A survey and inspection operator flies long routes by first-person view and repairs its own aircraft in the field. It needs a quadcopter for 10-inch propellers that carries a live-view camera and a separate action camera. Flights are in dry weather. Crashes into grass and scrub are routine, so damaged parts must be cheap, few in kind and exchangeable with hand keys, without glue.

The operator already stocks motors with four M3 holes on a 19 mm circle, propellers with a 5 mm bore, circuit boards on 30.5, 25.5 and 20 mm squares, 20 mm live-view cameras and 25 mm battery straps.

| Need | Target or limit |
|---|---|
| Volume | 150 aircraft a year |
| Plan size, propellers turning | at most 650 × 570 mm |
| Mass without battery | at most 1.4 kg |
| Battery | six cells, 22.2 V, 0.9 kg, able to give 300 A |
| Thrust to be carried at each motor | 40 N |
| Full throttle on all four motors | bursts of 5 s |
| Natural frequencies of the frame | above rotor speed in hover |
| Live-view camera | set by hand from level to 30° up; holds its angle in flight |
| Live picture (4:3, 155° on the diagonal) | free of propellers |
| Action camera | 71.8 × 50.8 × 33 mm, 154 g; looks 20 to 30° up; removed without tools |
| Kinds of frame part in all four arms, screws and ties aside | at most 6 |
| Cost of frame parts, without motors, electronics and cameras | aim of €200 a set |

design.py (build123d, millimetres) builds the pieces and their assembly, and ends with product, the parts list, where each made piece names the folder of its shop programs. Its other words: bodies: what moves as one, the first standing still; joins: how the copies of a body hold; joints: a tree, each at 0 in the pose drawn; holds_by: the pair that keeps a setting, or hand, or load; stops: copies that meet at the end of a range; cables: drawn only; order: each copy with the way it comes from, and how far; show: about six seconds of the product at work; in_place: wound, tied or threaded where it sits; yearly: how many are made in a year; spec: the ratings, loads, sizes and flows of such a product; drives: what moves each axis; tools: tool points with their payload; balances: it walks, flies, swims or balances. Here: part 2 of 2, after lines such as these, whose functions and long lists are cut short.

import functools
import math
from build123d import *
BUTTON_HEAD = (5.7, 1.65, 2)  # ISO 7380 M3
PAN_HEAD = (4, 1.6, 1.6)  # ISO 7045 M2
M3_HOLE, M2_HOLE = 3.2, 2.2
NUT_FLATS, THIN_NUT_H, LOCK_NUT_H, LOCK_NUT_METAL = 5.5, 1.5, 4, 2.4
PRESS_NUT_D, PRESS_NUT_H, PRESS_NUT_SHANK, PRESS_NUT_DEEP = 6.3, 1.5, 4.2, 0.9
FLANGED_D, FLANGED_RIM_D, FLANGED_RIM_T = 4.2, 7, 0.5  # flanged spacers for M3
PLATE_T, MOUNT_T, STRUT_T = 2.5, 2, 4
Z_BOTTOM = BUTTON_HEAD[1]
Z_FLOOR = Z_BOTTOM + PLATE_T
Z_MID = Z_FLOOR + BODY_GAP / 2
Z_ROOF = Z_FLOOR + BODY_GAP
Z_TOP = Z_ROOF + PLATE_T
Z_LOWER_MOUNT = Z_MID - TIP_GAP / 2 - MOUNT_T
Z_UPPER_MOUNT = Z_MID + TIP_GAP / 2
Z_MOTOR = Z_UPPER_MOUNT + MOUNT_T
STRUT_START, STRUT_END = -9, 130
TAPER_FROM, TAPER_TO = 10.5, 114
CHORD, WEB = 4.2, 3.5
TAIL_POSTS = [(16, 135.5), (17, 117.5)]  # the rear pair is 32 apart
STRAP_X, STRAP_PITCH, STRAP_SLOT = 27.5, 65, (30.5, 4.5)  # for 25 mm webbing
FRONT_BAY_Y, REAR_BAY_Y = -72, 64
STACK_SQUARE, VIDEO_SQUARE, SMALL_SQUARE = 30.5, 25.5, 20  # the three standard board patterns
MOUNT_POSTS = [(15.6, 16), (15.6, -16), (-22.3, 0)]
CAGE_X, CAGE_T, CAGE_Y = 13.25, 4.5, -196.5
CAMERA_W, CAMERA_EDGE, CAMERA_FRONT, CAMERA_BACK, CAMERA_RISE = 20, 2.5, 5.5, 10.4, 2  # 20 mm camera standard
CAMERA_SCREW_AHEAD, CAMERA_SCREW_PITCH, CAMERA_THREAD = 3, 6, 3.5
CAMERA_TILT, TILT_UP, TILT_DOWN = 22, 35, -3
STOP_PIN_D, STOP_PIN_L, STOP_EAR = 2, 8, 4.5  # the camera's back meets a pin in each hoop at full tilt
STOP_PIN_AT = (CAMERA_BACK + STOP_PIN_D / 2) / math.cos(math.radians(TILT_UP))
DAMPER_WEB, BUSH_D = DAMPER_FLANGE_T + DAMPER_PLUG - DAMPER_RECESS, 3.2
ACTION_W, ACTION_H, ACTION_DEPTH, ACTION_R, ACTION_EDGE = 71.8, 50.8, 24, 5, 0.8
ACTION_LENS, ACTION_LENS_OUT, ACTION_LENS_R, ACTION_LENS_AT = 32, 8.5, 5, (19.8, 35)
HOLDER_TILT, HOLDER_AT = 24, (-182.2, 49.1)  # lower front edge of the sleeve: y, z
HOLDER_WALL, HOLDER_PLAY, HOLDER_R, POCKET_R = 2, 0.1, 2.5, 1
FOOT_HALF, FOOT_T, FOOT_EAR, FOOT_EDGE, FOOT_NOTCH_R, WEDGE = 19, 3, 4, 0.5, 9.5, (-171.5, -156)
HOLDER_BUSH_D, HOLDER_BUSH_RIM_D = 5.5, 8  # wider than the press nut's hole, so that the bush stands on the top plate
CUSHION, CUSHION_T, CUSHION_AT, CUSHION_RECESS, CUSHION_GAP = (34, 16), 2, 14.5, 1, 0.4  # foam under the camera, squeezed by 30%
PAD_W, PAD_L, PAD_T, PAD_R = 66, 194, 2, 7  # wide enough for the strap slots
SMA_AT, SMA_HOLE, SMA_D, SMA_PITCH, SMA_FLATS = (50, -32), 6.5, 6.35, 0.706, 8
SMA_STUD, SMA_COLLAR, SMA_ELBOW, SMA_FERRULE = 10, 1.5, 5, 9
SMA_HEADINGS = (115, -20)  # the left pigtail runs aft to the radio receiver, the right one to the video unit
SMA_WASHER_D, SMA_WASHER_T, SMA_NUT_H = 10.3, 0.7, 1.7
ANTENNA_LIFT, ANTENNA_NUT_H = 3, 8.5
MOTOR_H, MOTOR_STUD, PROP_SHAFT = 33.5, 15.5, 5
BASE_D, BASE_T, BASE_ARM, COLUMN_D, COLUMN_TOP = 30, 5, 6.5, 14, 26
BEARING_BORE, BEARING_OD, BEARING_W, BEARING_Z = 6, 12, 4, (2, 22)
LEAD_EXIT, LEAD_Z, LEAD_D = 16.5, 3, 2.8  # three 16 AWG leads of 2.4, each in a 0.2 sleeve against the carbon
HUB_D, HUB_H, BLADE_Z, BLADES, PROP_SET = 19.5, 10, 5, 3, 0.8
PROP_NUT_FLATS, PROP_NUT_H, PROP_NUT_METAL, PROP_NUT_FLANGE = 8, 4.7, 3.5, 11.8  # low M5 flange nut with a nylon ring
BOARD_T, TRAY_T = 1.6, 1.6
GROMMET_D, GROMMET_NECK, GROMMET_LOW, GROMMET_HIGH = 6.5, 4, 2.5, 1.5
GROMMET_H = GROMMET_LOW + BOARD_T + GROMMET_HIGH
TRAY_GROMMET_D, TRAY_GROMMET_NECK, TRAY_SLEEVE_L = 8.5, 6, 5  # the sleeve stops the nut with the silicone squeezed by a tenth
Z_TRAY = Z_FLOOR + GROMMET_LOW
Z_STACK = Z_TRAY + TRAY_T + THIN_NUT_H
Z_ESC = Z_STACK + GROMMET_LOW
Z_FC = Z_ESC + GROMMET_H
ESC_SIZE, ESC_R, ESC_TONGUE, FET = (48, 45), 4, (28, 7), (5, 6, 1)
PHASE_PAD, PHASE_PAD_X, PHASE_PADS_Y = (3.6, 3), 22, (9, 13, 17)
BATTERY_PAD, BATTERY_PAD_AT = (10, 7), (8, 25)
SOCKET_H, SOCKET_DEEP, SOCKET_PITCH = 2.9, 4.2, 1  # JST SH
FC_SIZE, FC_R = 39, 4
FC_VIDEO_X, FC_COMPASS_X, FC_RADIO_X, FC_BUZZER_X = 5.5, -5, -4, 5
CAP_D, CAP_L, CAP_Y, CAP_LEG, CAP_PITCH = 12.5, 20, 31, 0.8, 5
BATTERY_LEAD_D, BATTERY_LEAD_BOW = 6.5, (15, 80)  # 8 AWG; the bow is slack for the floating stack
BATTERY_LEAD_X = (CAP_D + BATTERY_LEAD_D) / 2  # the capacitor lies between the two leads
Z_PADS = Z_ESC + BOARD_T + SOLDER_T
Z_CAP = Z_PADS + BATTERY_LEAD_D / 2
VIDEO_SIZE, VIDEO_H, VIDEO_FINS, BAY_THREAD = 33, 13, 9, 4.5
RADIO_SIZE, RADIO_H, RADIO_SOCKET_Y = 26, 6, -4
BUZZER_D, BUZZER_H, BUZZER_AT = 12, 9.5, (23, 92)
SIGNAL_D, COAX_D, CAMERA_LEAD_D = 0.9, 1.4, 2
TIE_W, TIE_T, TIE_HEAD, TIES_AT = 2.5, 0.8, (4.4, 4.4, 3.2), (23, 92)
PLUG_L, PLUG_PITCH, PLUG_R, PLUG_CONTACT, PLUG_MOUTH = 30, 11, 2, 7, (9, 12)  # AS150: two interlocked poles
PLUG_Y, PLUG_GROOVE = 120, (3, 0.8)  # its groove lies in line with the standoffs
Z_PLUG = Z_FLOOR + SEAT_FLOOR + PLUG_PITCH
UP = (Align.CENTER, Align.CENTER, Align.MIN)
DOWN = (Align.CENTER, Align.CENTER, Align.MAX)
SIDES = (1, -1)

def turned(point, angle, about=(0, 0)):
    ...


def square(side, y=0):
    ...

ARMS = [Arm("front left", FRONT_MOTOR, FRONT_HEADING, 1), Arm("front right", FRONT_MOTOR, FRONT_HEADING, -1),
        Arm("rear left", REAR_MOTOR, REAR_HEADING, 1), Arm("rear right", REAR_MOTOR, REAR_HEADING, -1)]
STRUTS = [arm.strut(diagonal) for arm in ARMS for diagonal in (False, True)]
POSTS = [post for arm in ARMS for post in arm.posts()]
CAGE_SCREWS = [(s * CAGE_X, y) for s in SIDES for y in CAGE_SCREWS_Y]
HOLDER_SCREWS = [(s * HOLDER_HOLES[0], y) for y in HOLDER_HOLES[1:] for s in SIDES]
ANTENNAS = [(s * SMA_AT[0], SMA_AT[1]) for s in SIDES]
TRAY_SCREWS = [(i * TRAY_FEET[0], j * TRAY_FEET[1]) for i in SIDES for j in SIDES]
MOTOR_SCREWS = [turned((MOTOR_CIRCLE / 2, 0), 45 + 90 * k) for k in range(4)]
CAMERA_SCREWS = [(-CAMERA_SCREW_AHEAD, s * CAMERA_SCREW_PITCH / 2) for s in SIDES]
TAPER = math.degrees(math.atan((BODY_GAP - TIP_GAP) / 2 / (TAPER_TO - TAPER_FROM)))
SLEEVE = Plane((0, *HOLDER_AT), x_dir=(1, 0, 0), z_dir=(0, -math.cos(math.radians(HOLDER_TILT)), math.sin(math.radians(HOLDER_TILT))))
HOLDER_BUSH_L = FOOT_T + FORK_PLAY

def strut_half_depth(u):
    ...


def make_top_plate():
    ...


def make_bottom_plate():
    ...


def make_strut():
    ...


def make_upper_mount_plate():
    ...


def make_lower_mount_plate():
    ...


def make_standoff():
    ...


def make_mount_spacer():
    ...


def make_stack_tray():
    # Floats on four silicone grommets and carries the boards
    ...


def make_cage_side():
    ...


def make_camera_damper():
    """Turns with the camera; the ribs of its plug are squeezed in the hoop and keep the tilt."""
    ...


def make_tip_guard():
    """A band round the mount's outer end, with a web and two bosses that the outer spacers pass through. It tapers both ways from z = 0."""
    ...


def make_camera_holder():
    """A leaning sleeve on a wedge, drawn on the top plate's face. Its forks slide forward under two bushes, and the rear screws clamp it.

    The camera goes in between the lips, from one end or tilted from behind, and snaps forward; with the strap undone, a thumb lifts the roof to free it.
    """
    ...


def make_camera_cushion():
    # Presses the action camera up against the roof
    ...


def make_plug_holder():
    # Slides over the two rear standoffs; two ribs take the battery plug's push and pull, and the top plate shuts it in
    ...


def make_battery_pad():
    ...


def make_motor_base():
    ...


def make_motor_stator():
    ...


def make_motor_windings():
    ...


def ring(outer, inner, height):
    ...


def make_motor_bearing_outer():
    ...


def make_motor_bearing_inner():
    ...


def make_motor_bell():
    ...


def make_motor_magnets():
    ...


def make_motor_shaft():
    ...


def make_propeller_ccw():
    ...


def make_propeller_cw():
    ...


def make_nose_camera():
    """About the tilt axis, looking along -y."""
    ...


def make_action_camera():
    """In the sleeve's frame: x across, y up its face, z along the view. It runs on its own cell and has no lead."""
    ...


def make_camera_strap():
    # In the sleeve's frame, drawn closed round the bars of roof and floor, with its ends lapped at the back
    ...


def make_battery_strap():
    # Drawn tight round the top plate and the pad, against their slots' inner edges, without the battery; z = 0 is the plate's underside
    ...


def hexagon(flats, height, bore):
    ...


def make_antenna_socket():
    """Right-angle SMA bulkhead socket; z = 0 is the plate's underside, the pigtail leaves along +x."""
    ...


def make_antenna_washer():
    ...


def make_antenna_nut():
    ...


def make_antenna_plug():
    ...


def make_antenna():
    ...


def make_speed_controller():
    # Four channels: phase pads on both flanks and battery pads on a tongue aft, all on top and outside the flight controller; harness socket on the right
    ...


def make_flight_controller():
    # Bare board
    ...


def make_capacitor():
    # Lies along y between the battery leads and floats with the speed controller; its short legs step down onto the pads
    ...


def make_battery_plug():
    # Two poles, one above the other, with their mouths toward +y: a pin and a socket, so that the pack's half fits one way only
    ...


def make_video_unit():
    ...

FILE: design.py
def make_radio_receiver():
    with BuildPart() as unit:
        with BuildSketch():
            RectangleRounded(RADIO_SIZE, RADIO_SIZE, 3)
        extrude(amount=RADIO_H)
        chamfer(unit.edges().group_by(Axis.Z)[-1], 0.5)
        with Locations((FC_RADIO_X, RADIO_SOCKET_Y, RADIO_H)):  # upright harness socket
            Box(6 * SOCKET_PITCH, SOCKET_H, SOCKET_H, align=UP)
        with Locations(*square(SMALL_SQUARE)):
            Cylinder(2 / 2, BAY_THREAD, align=UP, mode=Mode.SUBTRACT)
    return unit.part


def make_buzzer():
    with BuildPart() as buzzer:
        Cylinder(BUZZER_D / 2, BUZZER_H, align=UP)
        chamfer(buzzer.edges().group_by(Axis.Z)[-1], 0.5)
        with Locations((0, 0, BUZZER_H)):
            Cylinder(1, 1.5, align=DOWN, mode=Mode.SUBTRACT)
    return buzzer.part


def grommet_of(outer, neck, bore):
    with BuildPart() as grommet:
        Cylinder(outer / 2, GROMMET_H, align=UP)
        chamfer(grommet.edges().filter_by(GeomType.CIRCLE), 0.4)
        with BuildSketch(Plane.XY.offset(GROMMET_LOW)):
            Circle(outer)
            Circle(neck / 2, mode=Mode.SUBTRACT)
        extrude(amount=BOARD_T, mode=Mode.SUBTRACT)
        Hole(bore / 2 + 0.02)
    return grommet.part


def make_grommet():
    return grommet_of(GROMMET_D, GROMMET_NECK, 3)


def make_tray_grommet():
    return grommet_of(TRAY_GROMMET_D, TRAY_GROMMET_NECK, FLANGED_D)


def make_cable_tie():
    """Drawn closed round a strut's upper chord and three leads; x along the strut, the leads on +y."""
    # Two on each diagonal strut
    near, far = -STRUT_T / 2, STRUT_T / 2 + 2 * LEAD_D
    high = CHORD + 0.15
    with BuildPart() as tie:
        with BuildSketch(Plane.YZ) as loop:
            Polygon((near, -high), (-near, -high), (-near + 1, -high - 0.7), (far, -high - 0.7), (far, 0.7), (-near + 1, 0.7), (-near, 0), (near, 0), align=None)
            fillet(loop.vertices().group_by(Axis.X)[-1], 2)
            inner = loop.face()
            offset(amount=TIE_T)
            add(inner, mode=Mode.SUBTRACT)
        extrude(amount=TIE_W / 2, both=True)
        with Locations((0, far + TIE_T, -high - 0.7 - TIE_T / 2)):  # the head, under the leads
            Box(*TIE_HEAD, align=(Align.CENTER, Align.MAX, Align.MAX))
    return tie.part


def make_capacitor_tie():
    # Drawn closed round the capacitor and both battery leads
    slope = math.degrees(math.asin((CAP_D - BATTERY_LEAD_D) / 2 / BATTERY_LEAD_X))
    tangent = [turned((0, CAP_D / 2), -slope), turned((0, BATTERY_LEAD_D / 2), -slope, (BATTERY_LEAD_X, 0))]
    half = [(x, -z) for x, z in tangent] + tangent[::-1]
    with BuildPart() as tie:
        with BuildSketch(Plane.XZ) as loop:
            Polygon(*half, *[(-x, -z) for x, z in half], align=None)
            Circle(CAP_D / 2)
            with GridLocations(2 * BATTERY_LEAD_X, 0, 2, 1):
                Circle(BATTERY_LEAD_D / 2)
            inner = loop.face()
            offset(amount=TIE_T)
            add(inner, mode=Mode.SUBTRACT)
        extrude(amount=TIE_W / 2, both=True)
        with Locations((BATTERY_LEAD_X + (BATTERY_LEAD_D + TIE_T) / 2, 0, 0)):
            Box(*TIE_HEAD, rotation=(0, 90, 0), align=UP)
    return tie.part


# ---------------------------------------------------------------- Standard parts

@functools.cache
def make_button_screw(length):
    head, high, key = BUTTON_HEAD
    with BuildPart() as screw:
        with BuildSketch(Plane.XZ):
            with BuildLine():
                Polyline((1.2, high), (0, high), (0, -length), (1.15, -length), (1.5, 0.35 - length), (1.5, 0), (head / 2, 0), (head / 2, 0.25))
                SagittaArc((head / 2, 0.25), (1.2, high), -0.25)
            make_face()
        revolve(axis=Axis.Z)
        with BuildSketch(Plane.XY.offset(high)):
            RegularPolygon(key / 2, 6, major_radius=False)
        extrude(amount=-1.1, mode=Mode.SUBTRACT)
    return screw.part


@functools.cache
def make_pan_screw(length):
    head, high, recess = PAN_HEAD
    with BuildPart() as screw:
        Cylinder(head / 2, high, align=UP)
        fillet(screw.edges().group_by(Axis.Z)[-1], 0.85)
        Cylinder(2 / 2, length, align=DOWN)
        chamfer(screw.edges().group_by(Axis.Z)[0], 0.24)
        with Locations((0, 0, high)):
            for angle in (0, 90):
                Box(recess + 0.4, 0.5, 0.9, rotation=(0, 0, angle), align=DOWN, mode=Mode.SUBTRACT)
    return screw.part


def make_camera_bush():
    # Lets a camera screw clamp metal through the silicone
    return ring(BUSH_D, M2_HOLE, DAMPER_WEB)


def flanged_spacer(outer, rim, length):
    with BuildPart() as spacer:
        Cylinder(outer / 2, length, align=UP)
        chamfer(spacer.edges().group_by(Axis.Z)[0], 0.2)
        with Locations((0, 0, length)):
            Cylinder(rim / 2, FLANGED_RIM_T, align=UP)
        Hole(M3_HOLE / 2)
    return spacer.part


def make_tray_sleeve():
    # Lets a tray screw clamp metal against the bottom plate
    return flanged_spacer(FLANGED_D, FLANGED_RIM_D, TRAY_SLEEVE_L)


def make_holder_bush():
    # Screwed down before the holder, whose fork slides under its flange
    return flanged_spacer(HOLDER_BUSH_D, HOLDER_BUSH_RIM_D, HOLDER_BUSH_L)


def make_stop_pin():
    with BuildPart() as pin:
        Cylinder(STOP_PIN_D / 2, STOP_PIN_L, align=UP)
        chamfer(pin.edges().filter_by(GeomType.CIRCLE), 0.2)
    return pin.part


def make_thin_nut():
    return hexagon(NUT_FLATS, THIN_NUT_H, 3)


def make_lock_nut():
    with BuildPart() as nut:
        add(hexagon(NUT_FLATS, LOCK_NUT_METAL, 3))
        Cylinder(2.6, LOCK_NUT_H, align=UP)
        fillet(nut.edges().group_by(Axis.Z)[-1], 0.5)
        Hole(3 / 2)
    return nut.part


def make_press_nut():
    with BuildPart() as nut:
        Cylinder(PRESS_NUT_D / 2, PRESS_NUT_H, align=UP)
        Cylinder(PRESS_NUT_SHANK / 2, PRESS_NUT_DEEP, align=DOWN)
        Hole(3 / 2)
    return nut.part


def make_propeller_nut():
    with BuildPart() as nut:
        add(hexagon(PROP_NUT_FLATS, PROP_NUT_METAL, PROP_SHAFT))
        Cylinder(PROP_NUT_FLATS / 2 - 0.2, PROP_NUT_H, align=UP)
        fillet(nut.edges().group_by(Axis.Z)[-1], 0.6)
        Cylinder(PROP_NUT_FLANGE / 2, 1, align=UP)
        with Locations((0, 0, 1)):
            Cone(PROP_NUT_FLANGE / 2, PROP_NUT_FLATS / 2, 0.8, align=UP)
        Hole(PROP_SHAFT / 2)
    return nut.part


# ---------------------------------------------------------------- Assembly

FLIP = Rot(180, 0, 0)
CAMERA = Pos(0, CAGE_Y, Z_MID) * Rot(-CAMERA_TILT, 0, 0)
SIDEWAYS = Plane.YZ.location  # x toward the tail, y up, z to the left
DAMPERS = [CAMERA * Pos(s * CAMERA_W / 2, 0, 0) * SIDEWAYS * (Location() if s > 0 else FLIP) for s in SIDES]


def mount_plate_place(arm, z):
    """The same plate serves both hands, turned over."""
    return arm.place(z + MOUNT_T / 2) * (Location() if arm.hand > 0 else FLIP)


def strut_place(root, heading):
    return Pos(*root, Z_MID) * Rot(0, 0, heading) * Rot(90, 0, 0)


def tie_place(arm, u):
    root, heading = arm.strut(True)
    return Pos(*turned((u, 0), heading, root), Z_MID + strut_half_depth(u)) * Rot(0, 0, heading) * Rot(0, TAPER, 0) * Rot(0, 0, 0 if arm.hand > 0 else 180)


def propeller_place(arm):
    return Pos(*arm.at, Z_MOTOR + MOTOR_H) * Rot(0, 0, 90 + arm.side * (90 + PROP_SET))


if __name__ == "__main__":
    strut, standoff, spacer, guard = make_strut(), make_standoff(), make_mount_spacer(), make_tip_guard()
    upper_mount, lower_mount, cage_side, damper = make_upper_mount_plate(), make_lower_mount_plate(), make_cage_side(), make_camera_damper()
    base, stator, windings, bell, magnets, shaft = make_motor_base(), make_motor_stator(), make_motor_windings(), make_motor_bell(), make_motor_magnets(), make_motor_shaft()
    outer_ring, inner_ring, prop_ccw, prop_cw, prop_nut = make_motor_bearing_outer(), make_motor_bearing_inner(), make_propeller_ccw(), make_propeller_cw(), make_propeller_nut()
    socket, sma_washer, sma_nut, sma_plug, antenna = make_antenna_socket(), make_antenna_washer(), make_antenna_nut(), make_antenna_plug(), make_antenna()
    grommet, thin_nut, lock_nut, press_nut, tie, bush = make_grommet(), make_thin_nut(), make_lock_nut(), make_press_nut(), make_cable_tie(), make_camera_bush()
    tray_grommet, tray_sleeve, holder_bush, stop_pin = make_tray_grommet(), make_tray_sleeve(), make_holder_bush(), make_stop_pin()
    battery_strap = make_battery_strap()
    assembly = Compound(children=[
        Pos(0, 0, Z_BOTTOM) * make_bottom_plate(),  # Bottom plate-1
        Pos(0, 0, Z_ROOF) * make_top_plate(),  # Top plate-1
        *[strut_place(*s) * strut for s in STRUTS],  # Strut
        *[Pos(*p, Z_FLOOR) * standoff for p in POSTS],  # Standoff
        *[Pos(*p, Z_BOTTOM) * FLIP * make_button_screw(8) for p in POSTS],  # Body screw
        *[Pos(*p, Z_TOP) * make_button_screw(8) for p in POSTS],  # Body screw
        *[mount_plate_place(a, Z_LOWER_MOUNT) * lower_mount for a in ARMS],  # Lower mount plate
        *[mount_plate_place(a, Z_UPPER_MOUNT) * upper_mount for a in ARMS],  # Upper mount plate
        *[a.place(Z_LOWER_MOUNT + MOUNT_T, *p) * spacer for a in ARMS for p in MOUNT_POSTS],  # Mount spacer
        *[a.place(Z_LOWER_MOUNT, *p) * FLIP * make_button_screw(6) for a in ARMS for p in MOUNT_POSTS],  # Mount screw
        *[a.place(Z_MOTOR, *p) * make_button_screw(6) for a in ARMS for p in MOUNT_POSTS],  # Mount screw
        *[a.place(Z_MID) * guard for a in ARMS],  # Tip guard
        *[a.motor() * base for a in ARMS],  # Motor base
        *[a.motor() * stator for a in ARMS],  # Motor stator
        *[a.motor() * windings for a in ARMS],  # Motor windings
        *[a.motor(z) * outer_ring for a in ARMS for z in BEARING_Z],  # Motor bearing outer ring
        *[a.motor(z) * inner_ring for a in ARMS for z in BEARING_Z],  # Motor bearing inner ring
        *[a.motor() * bell for a in ARMS],  # Motor bell
        *[a.motor() * magnets for a in ARMS],  # Motor magnets
        *[a.motor() * shaft for a in ARMS],  # Motor shaft
        *[a.motor(-MOUNT_T) * Pos(*p) * FLIP * make_button_screw(6) for a in ARMS for p in MOTOR_SCREWS],  # Motor screw
        *[propeller_place(a) * prop_ccw for a in ARMS if a.spin > 0],  # Propeller CCW
        *[propeller_place(a) * prop_cw for a in ARMS if a.spin < 0],  # Propeller CW
        *[propeller_place(a) * Pos(0, 0, HUB_H) * prop_nut for a in ARMS],  # Propeller nut
        *[tie_place(a, u) * tie for a in ARMS for u in TIES_AT],  # Cable tie
        *[Pos(s * CAGE_X, CAGE_Y, Z_MID) * SIDEWAYS * cage_side for s in SIDES],  # Cage side
        *[Pos(s * (CAGE_X + CAGE_T / 2), CAGE_Y + STOP_PIN_AT, Z_MID) * Rot(0, -s * 90, 0) * stop_pin for s in SIDES],  # Stop pin
        *[Pos(*p, Z_BOTTOM) * FLIP * make_pan_screw(6) for p in CAGE_SCREWS],  # Cage screw
        *[Pos(*p, Z_TOP) * make_pan_screw(6) for p in CAGE_SCREWS],  # Cage screw
        CAMERA * make_nose_camera(),  # Nose camera-1
        *[place * damper for place in DAMPERS],  # Camera damper
        *[place * Pos(*p) * bush for place in DAMPERS for p in CAMERA_SCREWS],  # Camera bush
        *[place * Pos(*p, DAMPER_WEB) * make_pan_screw(6) for place in DAMPERS for p in CAMERA_SCREWS],  # Camera screw
        *[Pos(*p, Z_ROOF) * FLIP * press_nut for p in HOLDER_SCREWS],  # Press nut
        Pos(0, HOLDER_AT[0], Z_TOP) * make_camera_holder(),  # Camera holder-1
        *[Pos(*p, Z_TOP) * holder_bush for p in HOLDER_SCREWS[:2]],  # Holder bush
        *[Pos(*p, Z_TOP + HOLDER_BUSH_L + FLANGED_RIM_T) * make_button_screw(8) for p in HOLDER_SCREWS[:2]],  # Holder screw
        *[Pos(*p, Z_TOP + FOOT_T) * make_button_screw(8) for p in HOLDER_SCREWS[2:]],  # Holder screw
        SLEEVE.location * Pos(0, HOLDER_WALL - CUSHION_RECESS, -CUSHION_AT) * Rot(-90, 0, 0) * make_camera_cushion(),  # Camera cushion-1
        SLEEVE.location * make_action_camera(),  # Action camera-1
        SLEEVE.location * make_camera_strap(),  # Camera strap-1
        Pos(0, 0, Z_TOP) * make_battery_pad(),  # Battery pad-1
        *[Pos(0, s * STRAP_PITCH, Z_ROOF) * battery_strap for s in SIDES],  # Battery strap
        *[Pos(*p, Z_ROOF) * Rot(0, 0, heading) * socket for p, heading in zip(ANTENNAS, SMA_HEADINGS)],  # Antenna socket
        *[Pos(*p, Z_TOP) * sma_washer for p in ANTENNAS],  # Antenna washer
        *[Pos(*p, Z_TOP + SMA_WASHER_T) * sma_nut for p in ANTENNAS],  # Antenna nut
        *[Pos(*p, Z_TOP + ANTENNA_LIFT) * sma_plug for p in ANTENNAS],  # Antenna plug
        *[Pos(*p, Z_TOP + ANTENNA_LIFT + ANTENNA_NUT_H) * antenna for p in ANTENNAS],  # Antenna
        Pos(0, 0, Z_TRAY) * make_stack_tray(),  # Stack tray-1
        *[Pos(*p, Z_FLOOR) * tray_grommet for p in TRAY_SCREWS],  # Tray grommet
        *[Pos(*p, Z_FLOOR) * tray_sleeve for p in TRAY_SCREWS],  # Tray sleeve
        *[Pos(*p, Z_STACK + k * GROMMET_H) * grommet for k in (0, 1) for p in square(STACK_SQUARE)],  # Grommet
        *[Pos(*p, Z_BOTTOM) * FLIP * make_button_screw(14) for p in TRAY_SCREWS],  # Tray screw
        *[Pos(*p, Z_TRAY) * FLIP * make_button_screw(20) for p in square(STACK_SQUARE)],  # Stack screw
        *[Pos(*p, Z_TRAY + TRAY_T) * thin_nut for p in square(STACK_SQUARE)],  # Thin nut
        *[Pos(*p, Z_FLOOR + TRAY_SLEEVE_L + FLANGED_RIM_T) * lock_nut for p in TRAY_SCREWS],  # Lock nut
        *[Pos(*p, Z_STACK + 2 * GROMMET_H) * lock_nut for p in square(STACK_SQUARE)],  # Lock nut
        Pos(0, 0, Z_ESC) * make_speed_controller(),  # Speed controller-1
        Pos(0, 0, Z_FC) * make_flight_controller(),  # Flight controller-1
        Pos(0, CAP_Y, Z_CAP) * make_capacitor(),  # Capacitor-1
        Pos(0, CAP_Y + CAP_L / 2, Z_CAP) * make_capacitor_tie(),  # Capacitor tie-1
        Pos(0, TAIL_POSTS[0][1], Z_FLOOR) * make_plug_holder(),  # Plug holder-1
        Pos(0, PLUG_Y, Z_PLUG) * make_battery_plug(),  # Battery plug-1
        Pos(0, FRONT_BAY_Y, Z_FLOOR) * make_video_unit(),  # Video unit-1
        Pos(0, REAR_BAY_Y, Z_FLOOR) * make_radio_receiver(),  # Radio receiver-1
        *[Pos(*p, Z_BOTTOM) * FLIP * make_pan_screw(6) for p in square(VIDEO_SQUARE, FRONT_BAY_Y) + square(SMALL_SQUARE, REAR_BAY_Y)],  # Bay screw
        Pos(*BUZZER_AT, Z_FLOOR) * make_buzzer(),  # Buzzer-1
    ])


# ---------------------------------------------------------------- Wiring

def lead(d, colour, corners, radius, first_body="frame"):
    """A cable along straight runs between corners, rounded to that radius."""
    corners = [Vector(*c) for c in corners]
    runs = [b - a for a, b in zip(corners, corners[1:])]
    stations = [(corners[0], runs[0])]
    for corner, before, after in zip(corners[1:], runs, runs[1:]):
        half, a, b = math.radians(before.get_angle(after) / 2), before.normalized(), after.normalized()
        reach = min(max(radius * math.tan(half), d), before.length * 0.49, after.length * 0.49)
        stations.append((corner - a * reach, a))
        if half > math.radians(20):
            stations.append((corner + (b - a).normalized() * reach * math.tan(half / 2), a + b))
        stations.append((corner + b * reach, b))
    stations.append((corners[-1], runs[-1]))
    through = [["frame", [round(v, 2) for v in at], [round(v, 3) for v in way.normalized()]] for at, way in stations]
    through[0][0] = first_body
    return {"d": d, "finish": f"{colour} rubber", "through": through}


def phase_leads(arm):
    """From the motor, along the upper chord of the diagonal strut, between strut and standoff, to the controller's pads."""
    root, heading = arm.strut(True)
    end = -1 if arm.front else 1
    z_pad, z_exit, beside = Z_PADS + LEAD_D / 2, Z_MOTOR + LEAD_Z, STRUT_T / 2 + LEAD_D / 2 + 0.1

    def on_strut(u, out, z):
        return (*turned((u, arm.hand * out), heading, root), z)

    leads = []
    for k, (row, fan, drop, out, below) in enumerate([(-1, 0, 0, 0, 0.73), (1, 5, 0.6, 2.45, 2.18), (0, 2.4, 1.6, 0, 3.63)]):
        start = [(arm.motor() * Pos(-LEAD_EXIT - run, arm.hand * row * LEAD_D, LEAD_Z)).position for run in (0, 6)]
        tied = [on_strut(u, beside + out, Z_MID + strut_half_depth(u) - below) for u in (TIES_AT[1] + 4, TIES_AT[0] - 4)]
        z_gap, y_pad = Z_MID + 6 - 3 * k, PHASE_PADS_Y[k]
        leads.append(lead(LEAD_D, "black", [
            *start, on_strut(TAPER_TO - 5, beside + fan, z_exit - drop), *tied, on_strut(6, beside + 0.3, z_gap), on_strut(STRUT_START - 3, beside + 0.3, z_gap + 0.6),
            (arm.side * (PHASE_PAD_X + 13 - 2.5 * k), end * (y_pad + 6 - k), z_pad + 1.2 - 0.6 * k), (arm.side * PHASE_PAD_X, end * y_pad, z_pad)], 4 * LEAD_D))
    return leads


def harness(colours, corners, across):
    """Thin wires side by side, at the sockets' pitch."""
    shifts = [Vector(*across) * SOCKET_PITCH * (k - (len(colours) - 1) / 2) for k in range(len(colours))]
    return [lead(SIGNAL_D, colour, [Vector(*c) + shift for c in corners], 5 * SIGNAL_D) for colour, shift in zip(colours, shifts)]


def wiring():
    z_low, z_high = (z + BOARD_T + SOCKET_H / 2 for z in (Z_ESC, Z_FC))
    z_video, z_radio, z_coax = Z_FLOOR + VIDEO_H / 2, Z_FLOOR + RADIO_H / 2, Z_ROOF - SMA_COLLAR - SMA_ELBOW / 2
    video_rear, edge, loop = FRONT_BAY_Y + VIDEO_SIZE / 2, FC_SIZE / 2, -ESC_SIZE[0] / 2 - 7
    cables = [c for arm in ARMS for c in phase_leads(arm)]

    # Battery leads: off the pads, along the capacitor, and in a bow to the plug's two poles
    for s, colour in zip(SIDES, ("red", "black")):
        off_pad = [(s * BATTERY_LEAD_X, y, Z_CAP) for y in (BATTERY_PAD_AT[1] - 2, CAP_Y + CAP_L + 5)]
        into_plug = [(0, PLUG_Y - run, Z_PLUG - s * PLUG_PITCH / 2) for run in (13, 0)]
        cables.append(lead(BATTERY_LEAD_D, colour, [*off_pad, (s * BATTERY_LEAD_BOW[0], BATTERY_LEAD_BOW[1], Z_CAP), *into_plug], 4 * BATTERY_LEAD_D))

    # Harnesses of the flight controller; the two that go aft climb over the capacitor
    cables += harness(["red", "black", "yellow", "white", "white", "white", "white", "blue"], [(-ESC_SIZE[0] / 2, 0, z_low), (loop, 0, z_low), (loop, 0, z_high), (-edge, 0, z_high)], (0, 1, 0))
    cables += harness(["red", "black", "white", "grey", "brown"], [(FC_VIDEO_X, -edge, z_high), (FC_VIDEO_X, video_rear + 14, z_high), (0, video_rear + 8, z_video), (0, video_rear, z_video)], (1, 0, 0))
    z_over, radio_socket = Z_CAP + CAP_D / 2 + 2, REAR_BAY_Y + RADIO_SOCKET_Y
    climb = [(edge, z_high), (edge + 4, z_high), (CAP_Y - 1, z_over), (radio_socket, z_over)]
    cables += harness(["red", "black", "white", "yellow"], [(FC_RADIO_X, y, z) for y, z in climb + [(radio_socket, Z_FLOOR + RADIO_H + SOCKET_H)]], (1, 0, 0))
    to_buzzer = [(BUZZER_AT[0], BUZZER_AT[1] - run, z) for run, z in ((18, z_over - 2), (13, z_radio), (BUZZER_D / 2, z_radio))]
    cables += harness(["red", "black"], [(FC_BUZZER_X, y, z) for y, z in climb] + to_buzzer, (1, 0, 0))

    # Pigtails: the left antenna serves the radio receiver, the right one the video unit
    left, right = ([(*turned((run, 0), heading, at), z_coax) for run in (SMA_FERRULE, SMA_FERRULE + 18)] for at, heading in zip(ANTENNAS, SMA_HEADINGS))
    flank, port = RADIO_SIZE / 2, 5 - VIDEO_SIZE / 2
    cables.append(lead(COAX_D, "black", [*left, (flank + 12, CAP_Y + CAP_L / 2, z_coax), (flank + 12, REAR_BAY_Y, z_radio), (flank, REAR_BAY_Y, z_radio)], 4 * COAX_D))
    cables.append(lead(COAX_D, "black", [*right, (port, video_rear + 10, z_video + 2), (port, video_rear, z_video + 2)], 4 * COAX_D))

    back = [(CAMERA * Pos(0, CAMERA_BACK + run, CAMERA_RISE)).position for run in (0, 12)]
    video_front = FRONT_BAY_Y - VIDEO_SIZE / 2
    cables.append(lead(CAMERA_LEAD_D, "black", [*back, (6, -150, Z_MID), (-6, -120, z_video), (0, video_front - 12, z_video), (0, video_front, z_video)], 8 * CAMERA_LEAD_D, "camera"))
    return cables

# ---------------------------------------------------------------- Product

def copies(name, first, last=None):
    return [f"{name}-{n}" for n in range(first, (last or first) + 1)]


def of_arm(name, k, each=1, skip=0):
    return copies(name, skip + k * each + 1, skip + (k + 1) * each)


def tapped(d, pitch, start, end, male=False):
    return {"male": male, "d": d, "pitch": pitch, "from": list(start), "to": list(end)}


def propeller_of(k):
    number = sum(arm.spin == ARMS[k].spin for arm in ARMS[:k + 1])
    return f"Propeller {'CCW' if ARMS[k].spin > 0 else 'CW'}-{number}"


def motor_fixed(k):
    return of_arm("Motor base", k) + of_arm("Motor stator", k) + of_arm("Motor windings", k) + of_arm("Motor bearing outer ring", k, 2)


def motor_turning(k):
    return of_arm("Motor bell", k) + of_arm("Motor magnets", k) + of_arm("Motor shaft", k) + of_arm("Motor bearing inner ring", k, 2)


def above(names, travel=30):
    return {"put": names, "from": [0, 0, 1], "travel": travel}


def below(names, travel=30):
    return {"put": names, "from": [0, 0, -1], "travel": travel}


def arm_steps(k):
    name = ARMS[k].name
    return [
        {"group": f"{name} motor", "steps": [{"put": of_arm("Upper mount plate", k)}, above(motor_fixed(k) + motor_turning(k)), below(of_arm("Motor screw", k, 4))]},
        {"group": f"{name} arm", "steps": [
            {"put": of_arm("Lower mount plate", k)}, above(of_arm("Mount spacer", k, 3)), below(of_arm("Mount screw", k, 3)), above(of_arm("Tip guard", k)),
            above(of_arm("Strut", k, 2)), above([f"@{name} motor"]), above(of_arm("Mount screw", k, 3, 12), 50)]},
        above([f"@{name} arm"], 40)]


def sideways(names, side, travel=20):
    return {"put": names, "from": [side, 0, 0], "travel": travel}


CARBON, GREEN, GREEN_PRINT, BLACK = "#2a2a2c plastic", "#0b7a42 anodised", "#2c6414 plastic", "#1c1c1e plastic"
MOTOR = "brushless outrunner motor 3115, 900 KV, 25.2 V, 58 A, shaft M5"
ANTENNA = "dual-band antenna, 2.4 and 5.8 GHz, with SMA plug, 85 mm"
SMA_SOCKET = "SMA bulkhead socket, right angle, with coaxial pigtail"
TIE = "cable tie 2.5 x 100, nylon, 80 N"
ROTOR_RPM, ROTOR_RATED, ROTOR_PEAK, THRUST, BATTERY_KG = 15500, 0.4, 0.62, 40, 0.9
ROTORS = [f"{arm.name} rotor" for arm in ARMS]


def routed(folder, material="carbon fibre"):  # woven, with half of its layers at 45 degrees
    return {"folder": folder, "material": material, "finish": CARBON}


def motor_part(material, finish, grams, **more):
    return {"bought": MOTOR, "material": material, "finish": finish, "grams": grams, **more}


def unit(name, material, finish, grams, **more):
    return {"bought": name, "material": material, "finish": finish, "grams": grams, **more}


def spun(turns):
    return {rotor: arm.spin * 360 * turns for rotor, arm in zip(ROTORS, ARMS)}


product = {
    "name": "10-inch FPV quadcopter",
    "yearly": 150,
    "pieces": {
        "Top plate": routed("top_plate"),
        "Bottom plate": routed("bottom_plate"),
        "Strut": routed("strut"),
        "Upper mount plate": routed("upper_mount_plate"),
        "Lower mount plate": routed("lower_mount_plate"),
        "Stack tray": routed("stack_tray", "phenolic laminate"),  # insulates the boards from the carbon
        "Standoff": {"folder": "standoff", "material": "aluminium 6061-T6", "finish": GREEN},
        "Mount spacer": {"folder": "mount_spacer", "material": "aluminium 6061-T6", "finish": GREEN},
        "Cage side": {"folder": "cage_side", "material": "aluminium 7075-T6", "finish": GREEN},
        "Camera damper": {"folder": "camera_damper", "material": "silicone", "finish": "black rubber"},
        "Tip guard": {"folder": "tip_guard", "material": "TPU", "finish": GREEN_PRINT},  # 95 Shore A
        "Camera holder": {"folder": "camera_holder", "material": "PA12", "finish": GREEN_PRINT},
        "Camera cushion": {"folder": "camera_cushion", "material": "foam", "finish": "black rubber"},
        "Plug holder": {"folder": "plug_holder", "material": "PA12", "finish": BLACK},
        "Battery pad": {"folder": "battery_pad", "material": "rubber EPDM", "finish": "black rubber"},
        "Flight controller": {"folder": "flight_controller", "material": "FR4", "finish": "#16306e plastic"},
        "Motor base": motor_part("aluminium 7075", "black anodised", 10, threads=[tapped(3, 0.5, (*p, 0), (*p, BASE_T)) for p in MOTOR_SCREWS]),
        "Motor stator": motor_part("electrical steel", "dark grey paint", 34),
        "Motor windings": motor_part("copper", "copper", 26),
        "Motor bearing outer ring": motor_part("bearing steel", "steel", 1.3),
        "Motor bearing inner ring": motor_part("bearing steel", "steel", 0.6),
        "Motor bell": motor_part("aluminium and steel", GREEN, 17),
        "Motor magnets": motor_part("neodymium N52H", "nickel", 14),
        "Motor shaft": motor_part("stainless steel 420", "steel", 9, threads=[tapped(PROP_SHAFT, 0.8, (0, 0, MOTOR_H + 6), (0, 0, MOTOR_H + MOTOR_STUD), True)]),
        "Propeller CCW": unit("propeller 10 x 4.5, three blades, anticlockwise, bore 5", "PC", "#55575a plastic", 15),
        "Propeller CW": unit("propeller 10 x 4.5, three blades, clockwise, bore 5", "PC", "#55575a plastic", 15),
        "Propeller nut": unit("low flange lock nut M5 with nylon ring, class 8, zinc plated", "steel, class 8", "zinc steel", 2.1, threads=[tapped(PROP_SHAFT, 0.8, (0, 0, 0), (0, 0, PROP_NUT_H))]),
        "Nose camera": unit("FPV camera, 20 mm, 155 degree lens", "aluminium and glass", "#3a3a3c plastic", 9,
                            threads=[tapped(2, 0.4, (s * CAMERA_W / 2, *p), (s * (CAMERA_W / 2 - CAMERA_THREAD - 1), *p)) for s in SIDES for p in CAMERA_SCREWS]),
        "Action camera": unit("action camera, 71.8 x 50.8 x 33, self-contained", "PC and glass", "#2b2b2d plastic", 154),
        "Camera strap": unit("hook-and-loop strap 12 x 200, nylon", "pa66", BLACK, 1.5, flexible=True),
        "Battery strap": unit("hook-and-loop strap 25 x 300, nylon", "pa66", BLACK, 8, flexible=True),
        "Antenna": unit(ANTENNA, "ABS", BLACK, 6),
        "Antenna plug": unit(ANTENNA, "brass", "gold", 2.5, threads=[tapped(SMA_D, SMA_PITCH, (0, 0, 0), (0, 0, SMA_STUD - PLATE_T - ANTENNA_LIFT))]),
        "Antenna socket": unit(SMA_SOCKET, "brass", "gold", 4, threads=[tapped(SMA_D, SMA_PITCH, (0, 0, 0), (0, 0, SMA_STUD), True)]),
        "Antenna washer": unit("SMA lock washer 6.5 x 10.3", "brass", "gold", 0.3),
        "Antenna nut": unit("SMA nut 1/4-36", "brass", "gold", 0.4, threads=[tapped(SMA_D, SMA_PITCH, (0, 0, 0), (0, 0, SMA_NUT_H))]),
        "Speed controller": unit("four-channel brushless speed controller, 80 A a channel, 11 to 34 V, with current sensor and surge diode, 30.5 mm holes", "FR4", BLACK, 28),
        "Capacitor": unit("electrolytic capacitor 1000 uF 35 V, low ESR", "aluminium", BLACK, 5),
        "Battery plug": unit("AS150 battery plug, two interlocked poles, 7 mm anti-spark contacts, 150 A, 250 A for 10 s", "PA6 and brass", BLACK, 18),
        "Video unit": unit("digital video transmitter 5.8 GHz, 7 to 26 V, 9 W, 25.5 mm holes", "aluminium", "aluminium", 28,
                           threads=[tapped(2, 0.4, (*p, 0), (*p, BAY_THREAD)) for p in square(VIDEO_SQUARE)]),
        "Radio receiver": unit("radio receiver 2.4 GHz with coaxial antenna socket, 5 V, 0.5 W, 20 mm holes", "ABS and FR4", BLACK, 6,
                               threads=[tapped(2, 0.4, (*p, 0), (*p, BAY_THREAD)) for p in square(SMALL_SQUARE)]),
        "Buzzer": unit("buzzer 5 V 30 mA, self-adhesive, with leads", "PBT", BLACK, 2),
        "Grommet": unit("silicone damping grommet M3 for a 4 mm hole", "silicone", "blue rubber", 0.2),
        "Tray grommet": unit("silicone damping grommet M4 for a 6 mm hole", "silicone", "blue rubber", 0.3),
        "Tray sleeve": unit("flanged spacer 3.2 x 4.2 x 5, flange 7, brass", "brass", "brass", 0.4),
        "Holder bush": unit("flanged spacer 3.2 x 5.5 x 3.3, flange 8, brass, nickel plated", "brass", "nickel", 0.6),
        "Cable tie": unit(TIE, "pa66", BLACK, 0.2, flexible=True),
        "Capacitor tie": unit(TIE, "pa66", BLACK, 0.2, flexible=True),
        "Camera bush": unit("plain spacer 2.2 x 3.2 x 3, brass", "brass", "brass", 0.1),
        "Body screw": {"bought": "ISO7380 M3x8", "finish": "zinc steel"},
        "Mount screw": {"bought": "ISO7380 M3x6", "finish": "zinc steel"},
        "Motor screw": {"bought": "ISO7380 M3x6", "finish": "zinc steel"},
        "Holder screw": {"bought": "ISO7380 M3x8", "finish": "zinc steel"},
        "Tray screw": {"bought": "ISO7380 M3x14"},
        "Stack screw": {"bought": "ISO7380 M3x20"},
        "Cage screw": {"bought": "ISO7045 M2x6"},
        "Camera screw": {"bought": "ISO7045 M2x6"},
        "Bay screw": {"bought": "ISO7045 M2x6"},
        "Stop pin": {"bought": "ISO2338 2x8"},
        "Thin nut": {"bought": "ISO4035 M3"},
        "Lock nut": {"bought": "ISO10511 M3"},
        "Press nut": {"bought": "CLINCH M3"},  # the kind for laminate, with a knurled shank that cuts into its hole
    },
    "bodies": {
        "frame": ["Bottom plate-1", "Top plate-1"],
        **{rotor: motor_turning(k) + [propeller_of(k)] + of_arm("Propeller nut", k) for k, rotor in enumerate(ROTORS)},
        "camera": ["Nose camera-1", *copies("Camera damper", 1, 2), *copies("Camera bush", 1, 4), *copies("Camera screw", 1, 4)],
    },
    "joins": [
        *[[nut, "Top plate-1", "press"] for nut in copies("Press nut", 1, 4)],
        *[[f"Stop pin-{n}", f"Cage side-{n}", "press"] for n in (1, 2)],
        *[[f"Battery strap-{n}", part, "tie"] for n in (1, 2) for part in ("Top plate-1", "Battery pad-1")],
        ["Camera cushion-1", "Camera holder-1", "glue"],  # cushion and buzzer stick by adhesive tape
        ["Buzzer-1", "Bottom plate-1", "glue"],
        ["Capacitor-1", "Speed controller-1", "solder"],
        ["Action camera-1", "Camera holder-1", "snap"],
        ["Camera strap-1", "Camera holder-1", "tie"],
        ["Capacitor tie-1", "Capacitor-1", "tie"],
        *[[tie_name, f"Strut-{2 * k + 2}", "tie"] for k in range(len(ARMS)) for tie_name in of_arm("Cable tie", k, 2)],
    ],
    "joints": [
        *[{"name": rotor, "type": "hinge", "on": "frame", "moves": rotor, "at": [*arm.at, Z_MOTOR], "axis": [0, 0, 1]} for rotor, arm in zip(ROTORS, ARMS)],
        {"name": "camera tilt", "type": "hinge", "on": "frame", "moves": "camera", "at": [0, CAGE_Y, Z_MID], "axis": [-1, 0, 0],
         "range": [TILT_DOWN - CAMERA_TILT, TILT_UP - CAMERA_TILT], "holds_by": ["Camera damper-1", "Cage side-1"]},  # the other damper grips alike
    ],
    "stops": [
        {"joint": "camera tilt", "at": TILT_DOWN - CAMERA_TILT, "between": ["Nose camera-1", "Top plate-1"]},
        {"joint": "camera tilt", "at": TILT_UP - CAMERA_TILT, "between": ["Nose camera-1", "Stop pin-1"]},
    ],
    "drives": [{"joint": rotor, "by": [f"Motor stator-{k + 1}", f"Motor magnets-{k + 1}"], "rated": ROTOR_RATED, "peak": ROTOR_PEAK, "speed": 6 * ROTOR_RPM, "brake": False}
               for k, rotor in enumerate(ROTORS)],
    "tools": [{"on": "Battery pad-1", "at": [0, 0, Z_TOP + PAD_T], "payload_kg": BATTERY_KG}],
    "balances": True,
    # Rails
    #   Battery, 22.2 V (25.2 V full): a six-cell lithium polymer pack of 6 Ah and 50 C (300 A), strapped on the pad for flight -> AS150 plug -> two 8 AWG leads -> speed controller and capacitor.
    #     It gives 17 A in hover, 150 A at most with all four motors at their rated torque, and 232 A with all four at their peak; plug and leads bear 150 A, and 250 A for 10 s.
    #     The pack's own lead, sleeved against the carbon, runs aft along the deck's middle and down over the tail into the plug, 25 mm clear of both rear propeller discs.
    #   Battery, 0.6 A: speed controller -> eight-wire harness (plus, ground, current, four commands, telemetry; 1 A a contact) -> flight controller.
    #   10 V, 1 A: converter on the flight controller -> five-wire harness (plus, ground, serial pair, signal ground) -> video unit, which feeds the nose camera through its own lead.
    #   5 V, 1 A: converter on the flight controller -> radio receiver (four wires), buzzer (two wires, switched by a transistor), spare socket for a satellite receiver.
    #   3.3 V, 0.15 A: regulator on the flight controller -> processor, gyro, barometer, log memory.
    # The flight controller's sockets have 8, 5, 6, 4 and 2 ways, so that each harness fits its own only; a TVS array guards its USB port.
    # Each motor (58 A peak) has one 80 A channel of the speed controller and three sleeved 16 AWG leads; the controller brakes it and reads its speed from the back voltage.
    # Coaxial pigtails join the radio receiver to the left antenna and the video unit to the right one; both stand clear above the frame and the pack.
    # There is no stop button: the radio's arming switch and the failsafe stop the motors, and the plug isolates them.
    # Such an aircraft has no fuse; the flight controller reads the pack's voltage and current, and warns by buzzer and radio. The action camera runs on its own cell.
    "cables": wiring(),
    "order": [
        {"put": ["Bottom plate-1"]},
        above(copies("Standoff", 1, 16)), below(copies("Body screw", 1, 16)),
        {"group": "tray", "steps": [
            {"put": ["Stack tray-1"]}, below(copies("Tray grommet", 1, 4), 10), above(copies("Tray sleeve", 1, 4), 10), below(copies("Stack screw", 1, 4)), above(copies("Thin nut", 1, 4))]},
        above(["@tray"]), below(copies("Tray screw", 1, 4)), above(copies("Lock nut", 1, 4)),
        above(["Video unit-1", "Radio receiver-1", "Buzzer-1"]), below(copies("Bay screw", 1, 8)), above(["Plug holder-1"]),
        # Capacitor and battery leads are soldered to the speed controller on the bench
        {"group": "speed controller", "steps": [{"put": ["Speed controller-1"]}, below(copies("Grommet", 1, 4), 10), above(["Capacitor-1"], 20), {"put": ["Capacitor tie-1"], "in_place": "tied"}]},
        above(["@speed controller"]), above(["Battery plug-1"]),
        *[step for k in range(len(ARMS)) for step in arm_steps(k)],
        # The motors' leads are tied down and soldered from above, before the flight controller goes on
        {"put": copies("Cable tie", 1, 8), "in_place": "tied"},
        {"group": "flight controller", "steps": [{"put": ["Flight controller-1"]}, below(copies("Grommet", 5, 8), 10)]},
        above(["@flight controller"]), above(copies("Lock nut", 5, 8)),
        {"group": "cage", "steps": [{"put": ["Nose camera-1"]}] + [
            step for k, s in enumerate(SIDES) for step in (
                sideways(of_arm("Camera damper", k), s), sideways(of_arm("Camera bush", k, 2), s), sideways(of_arm("Camera screw", k, 2), s),
                {"group": f"hoop {k + 1}", "steps": [{"put": of_arm("Cage side", k)}, sideways(of_arm("Stop pin", k), s)]}, sideways([f"@hoop {k + 1}"], s))]},
        above(["@cage"], 40), below(copies("Cage screw", 1, 4)),
        {"group": "deck", "steps": [
            {"put": ["Top plate-1"]}, below(copies("Press nut", 1, 4)), below(copies("Antenna socket", 1, 2)), above(copies("Antenna washer", 1, 2)), above(copies("Antenna nut", 1, 2)),
            above(["Battery pad-1"]), {"put": copies("Battery strap", 1, 2), "in_place": "tied"}]},
        above(["@deck"]), above(copies("Body screw", 17, 32)), above(copies("Cage screw", 5, 8)),
        # The front screws are driven before the holder slides under their bushes, and the rear ones through its roof
        above(copies("Holder bush", 1, 2)), above(copies("Holder screw", 1, 2)),
        {"group": "holder", "steps": [{"put": ["Camera holder-1"]}, {"put": ["Camera cushion-1"], "path": [list(SLEEVE.y_dir * 2 * CUSHION_T), [-ACTION_W, 0, 0]]}]},
        {"put": ["@holder"], "path": [[0, 2 * FOOT_EAR + 1, 0], [0, 0, 30]]}, above(copies("Holder screw", 3, 4), 80),
        {"put": ["Action camera-1"], "path": [list(SLEEVE.z_dir * -(ACTION_LENS_OUT + 1)), [-ACTION_W - 10, 0, 0]]},
        {"put": ["Camera strap-1"], "in_place": "tied"},
        *[above(of_arm("Antenna plug", k) + of_arm("Antenna", k)) for k in range(len(ANTENNAS))],
        above([propeller_of(k) for k in range(len(ARMS))]), above(copies("Propeller nut", 1, 4)),
    ],
    "show": [
        {"move": {"camera tilt": -CAMERA_TILT}, "seconds": 0.7},
        {"move": {"camera tilt": TILT_UP - CAMERA_TILT - 2}, "seconds": 0.8},
        {"move": spun(1), "seconds": 1.2},
        {"move": spun(9), "seconds": 3.3, "steady": True},
    ],
    "spec": {
        "grams": 1340,
        "volts": 22.2,
        # Each arm's thrust is met by the inertia of the whole aircraft, not by a support
        "loads": [{"on": f"Upper mount plate-{k + 1}", "newtons": THRUST, "way": [0, 0, 1], "at": [*arm.at, Z_MOTOR]} for k, arm in enumerate(ARMS)],
        "mates": [["Upper mount plate-1", "PCD 19"], ["Stack tray-1", "holes 30.5"]],
    },
}
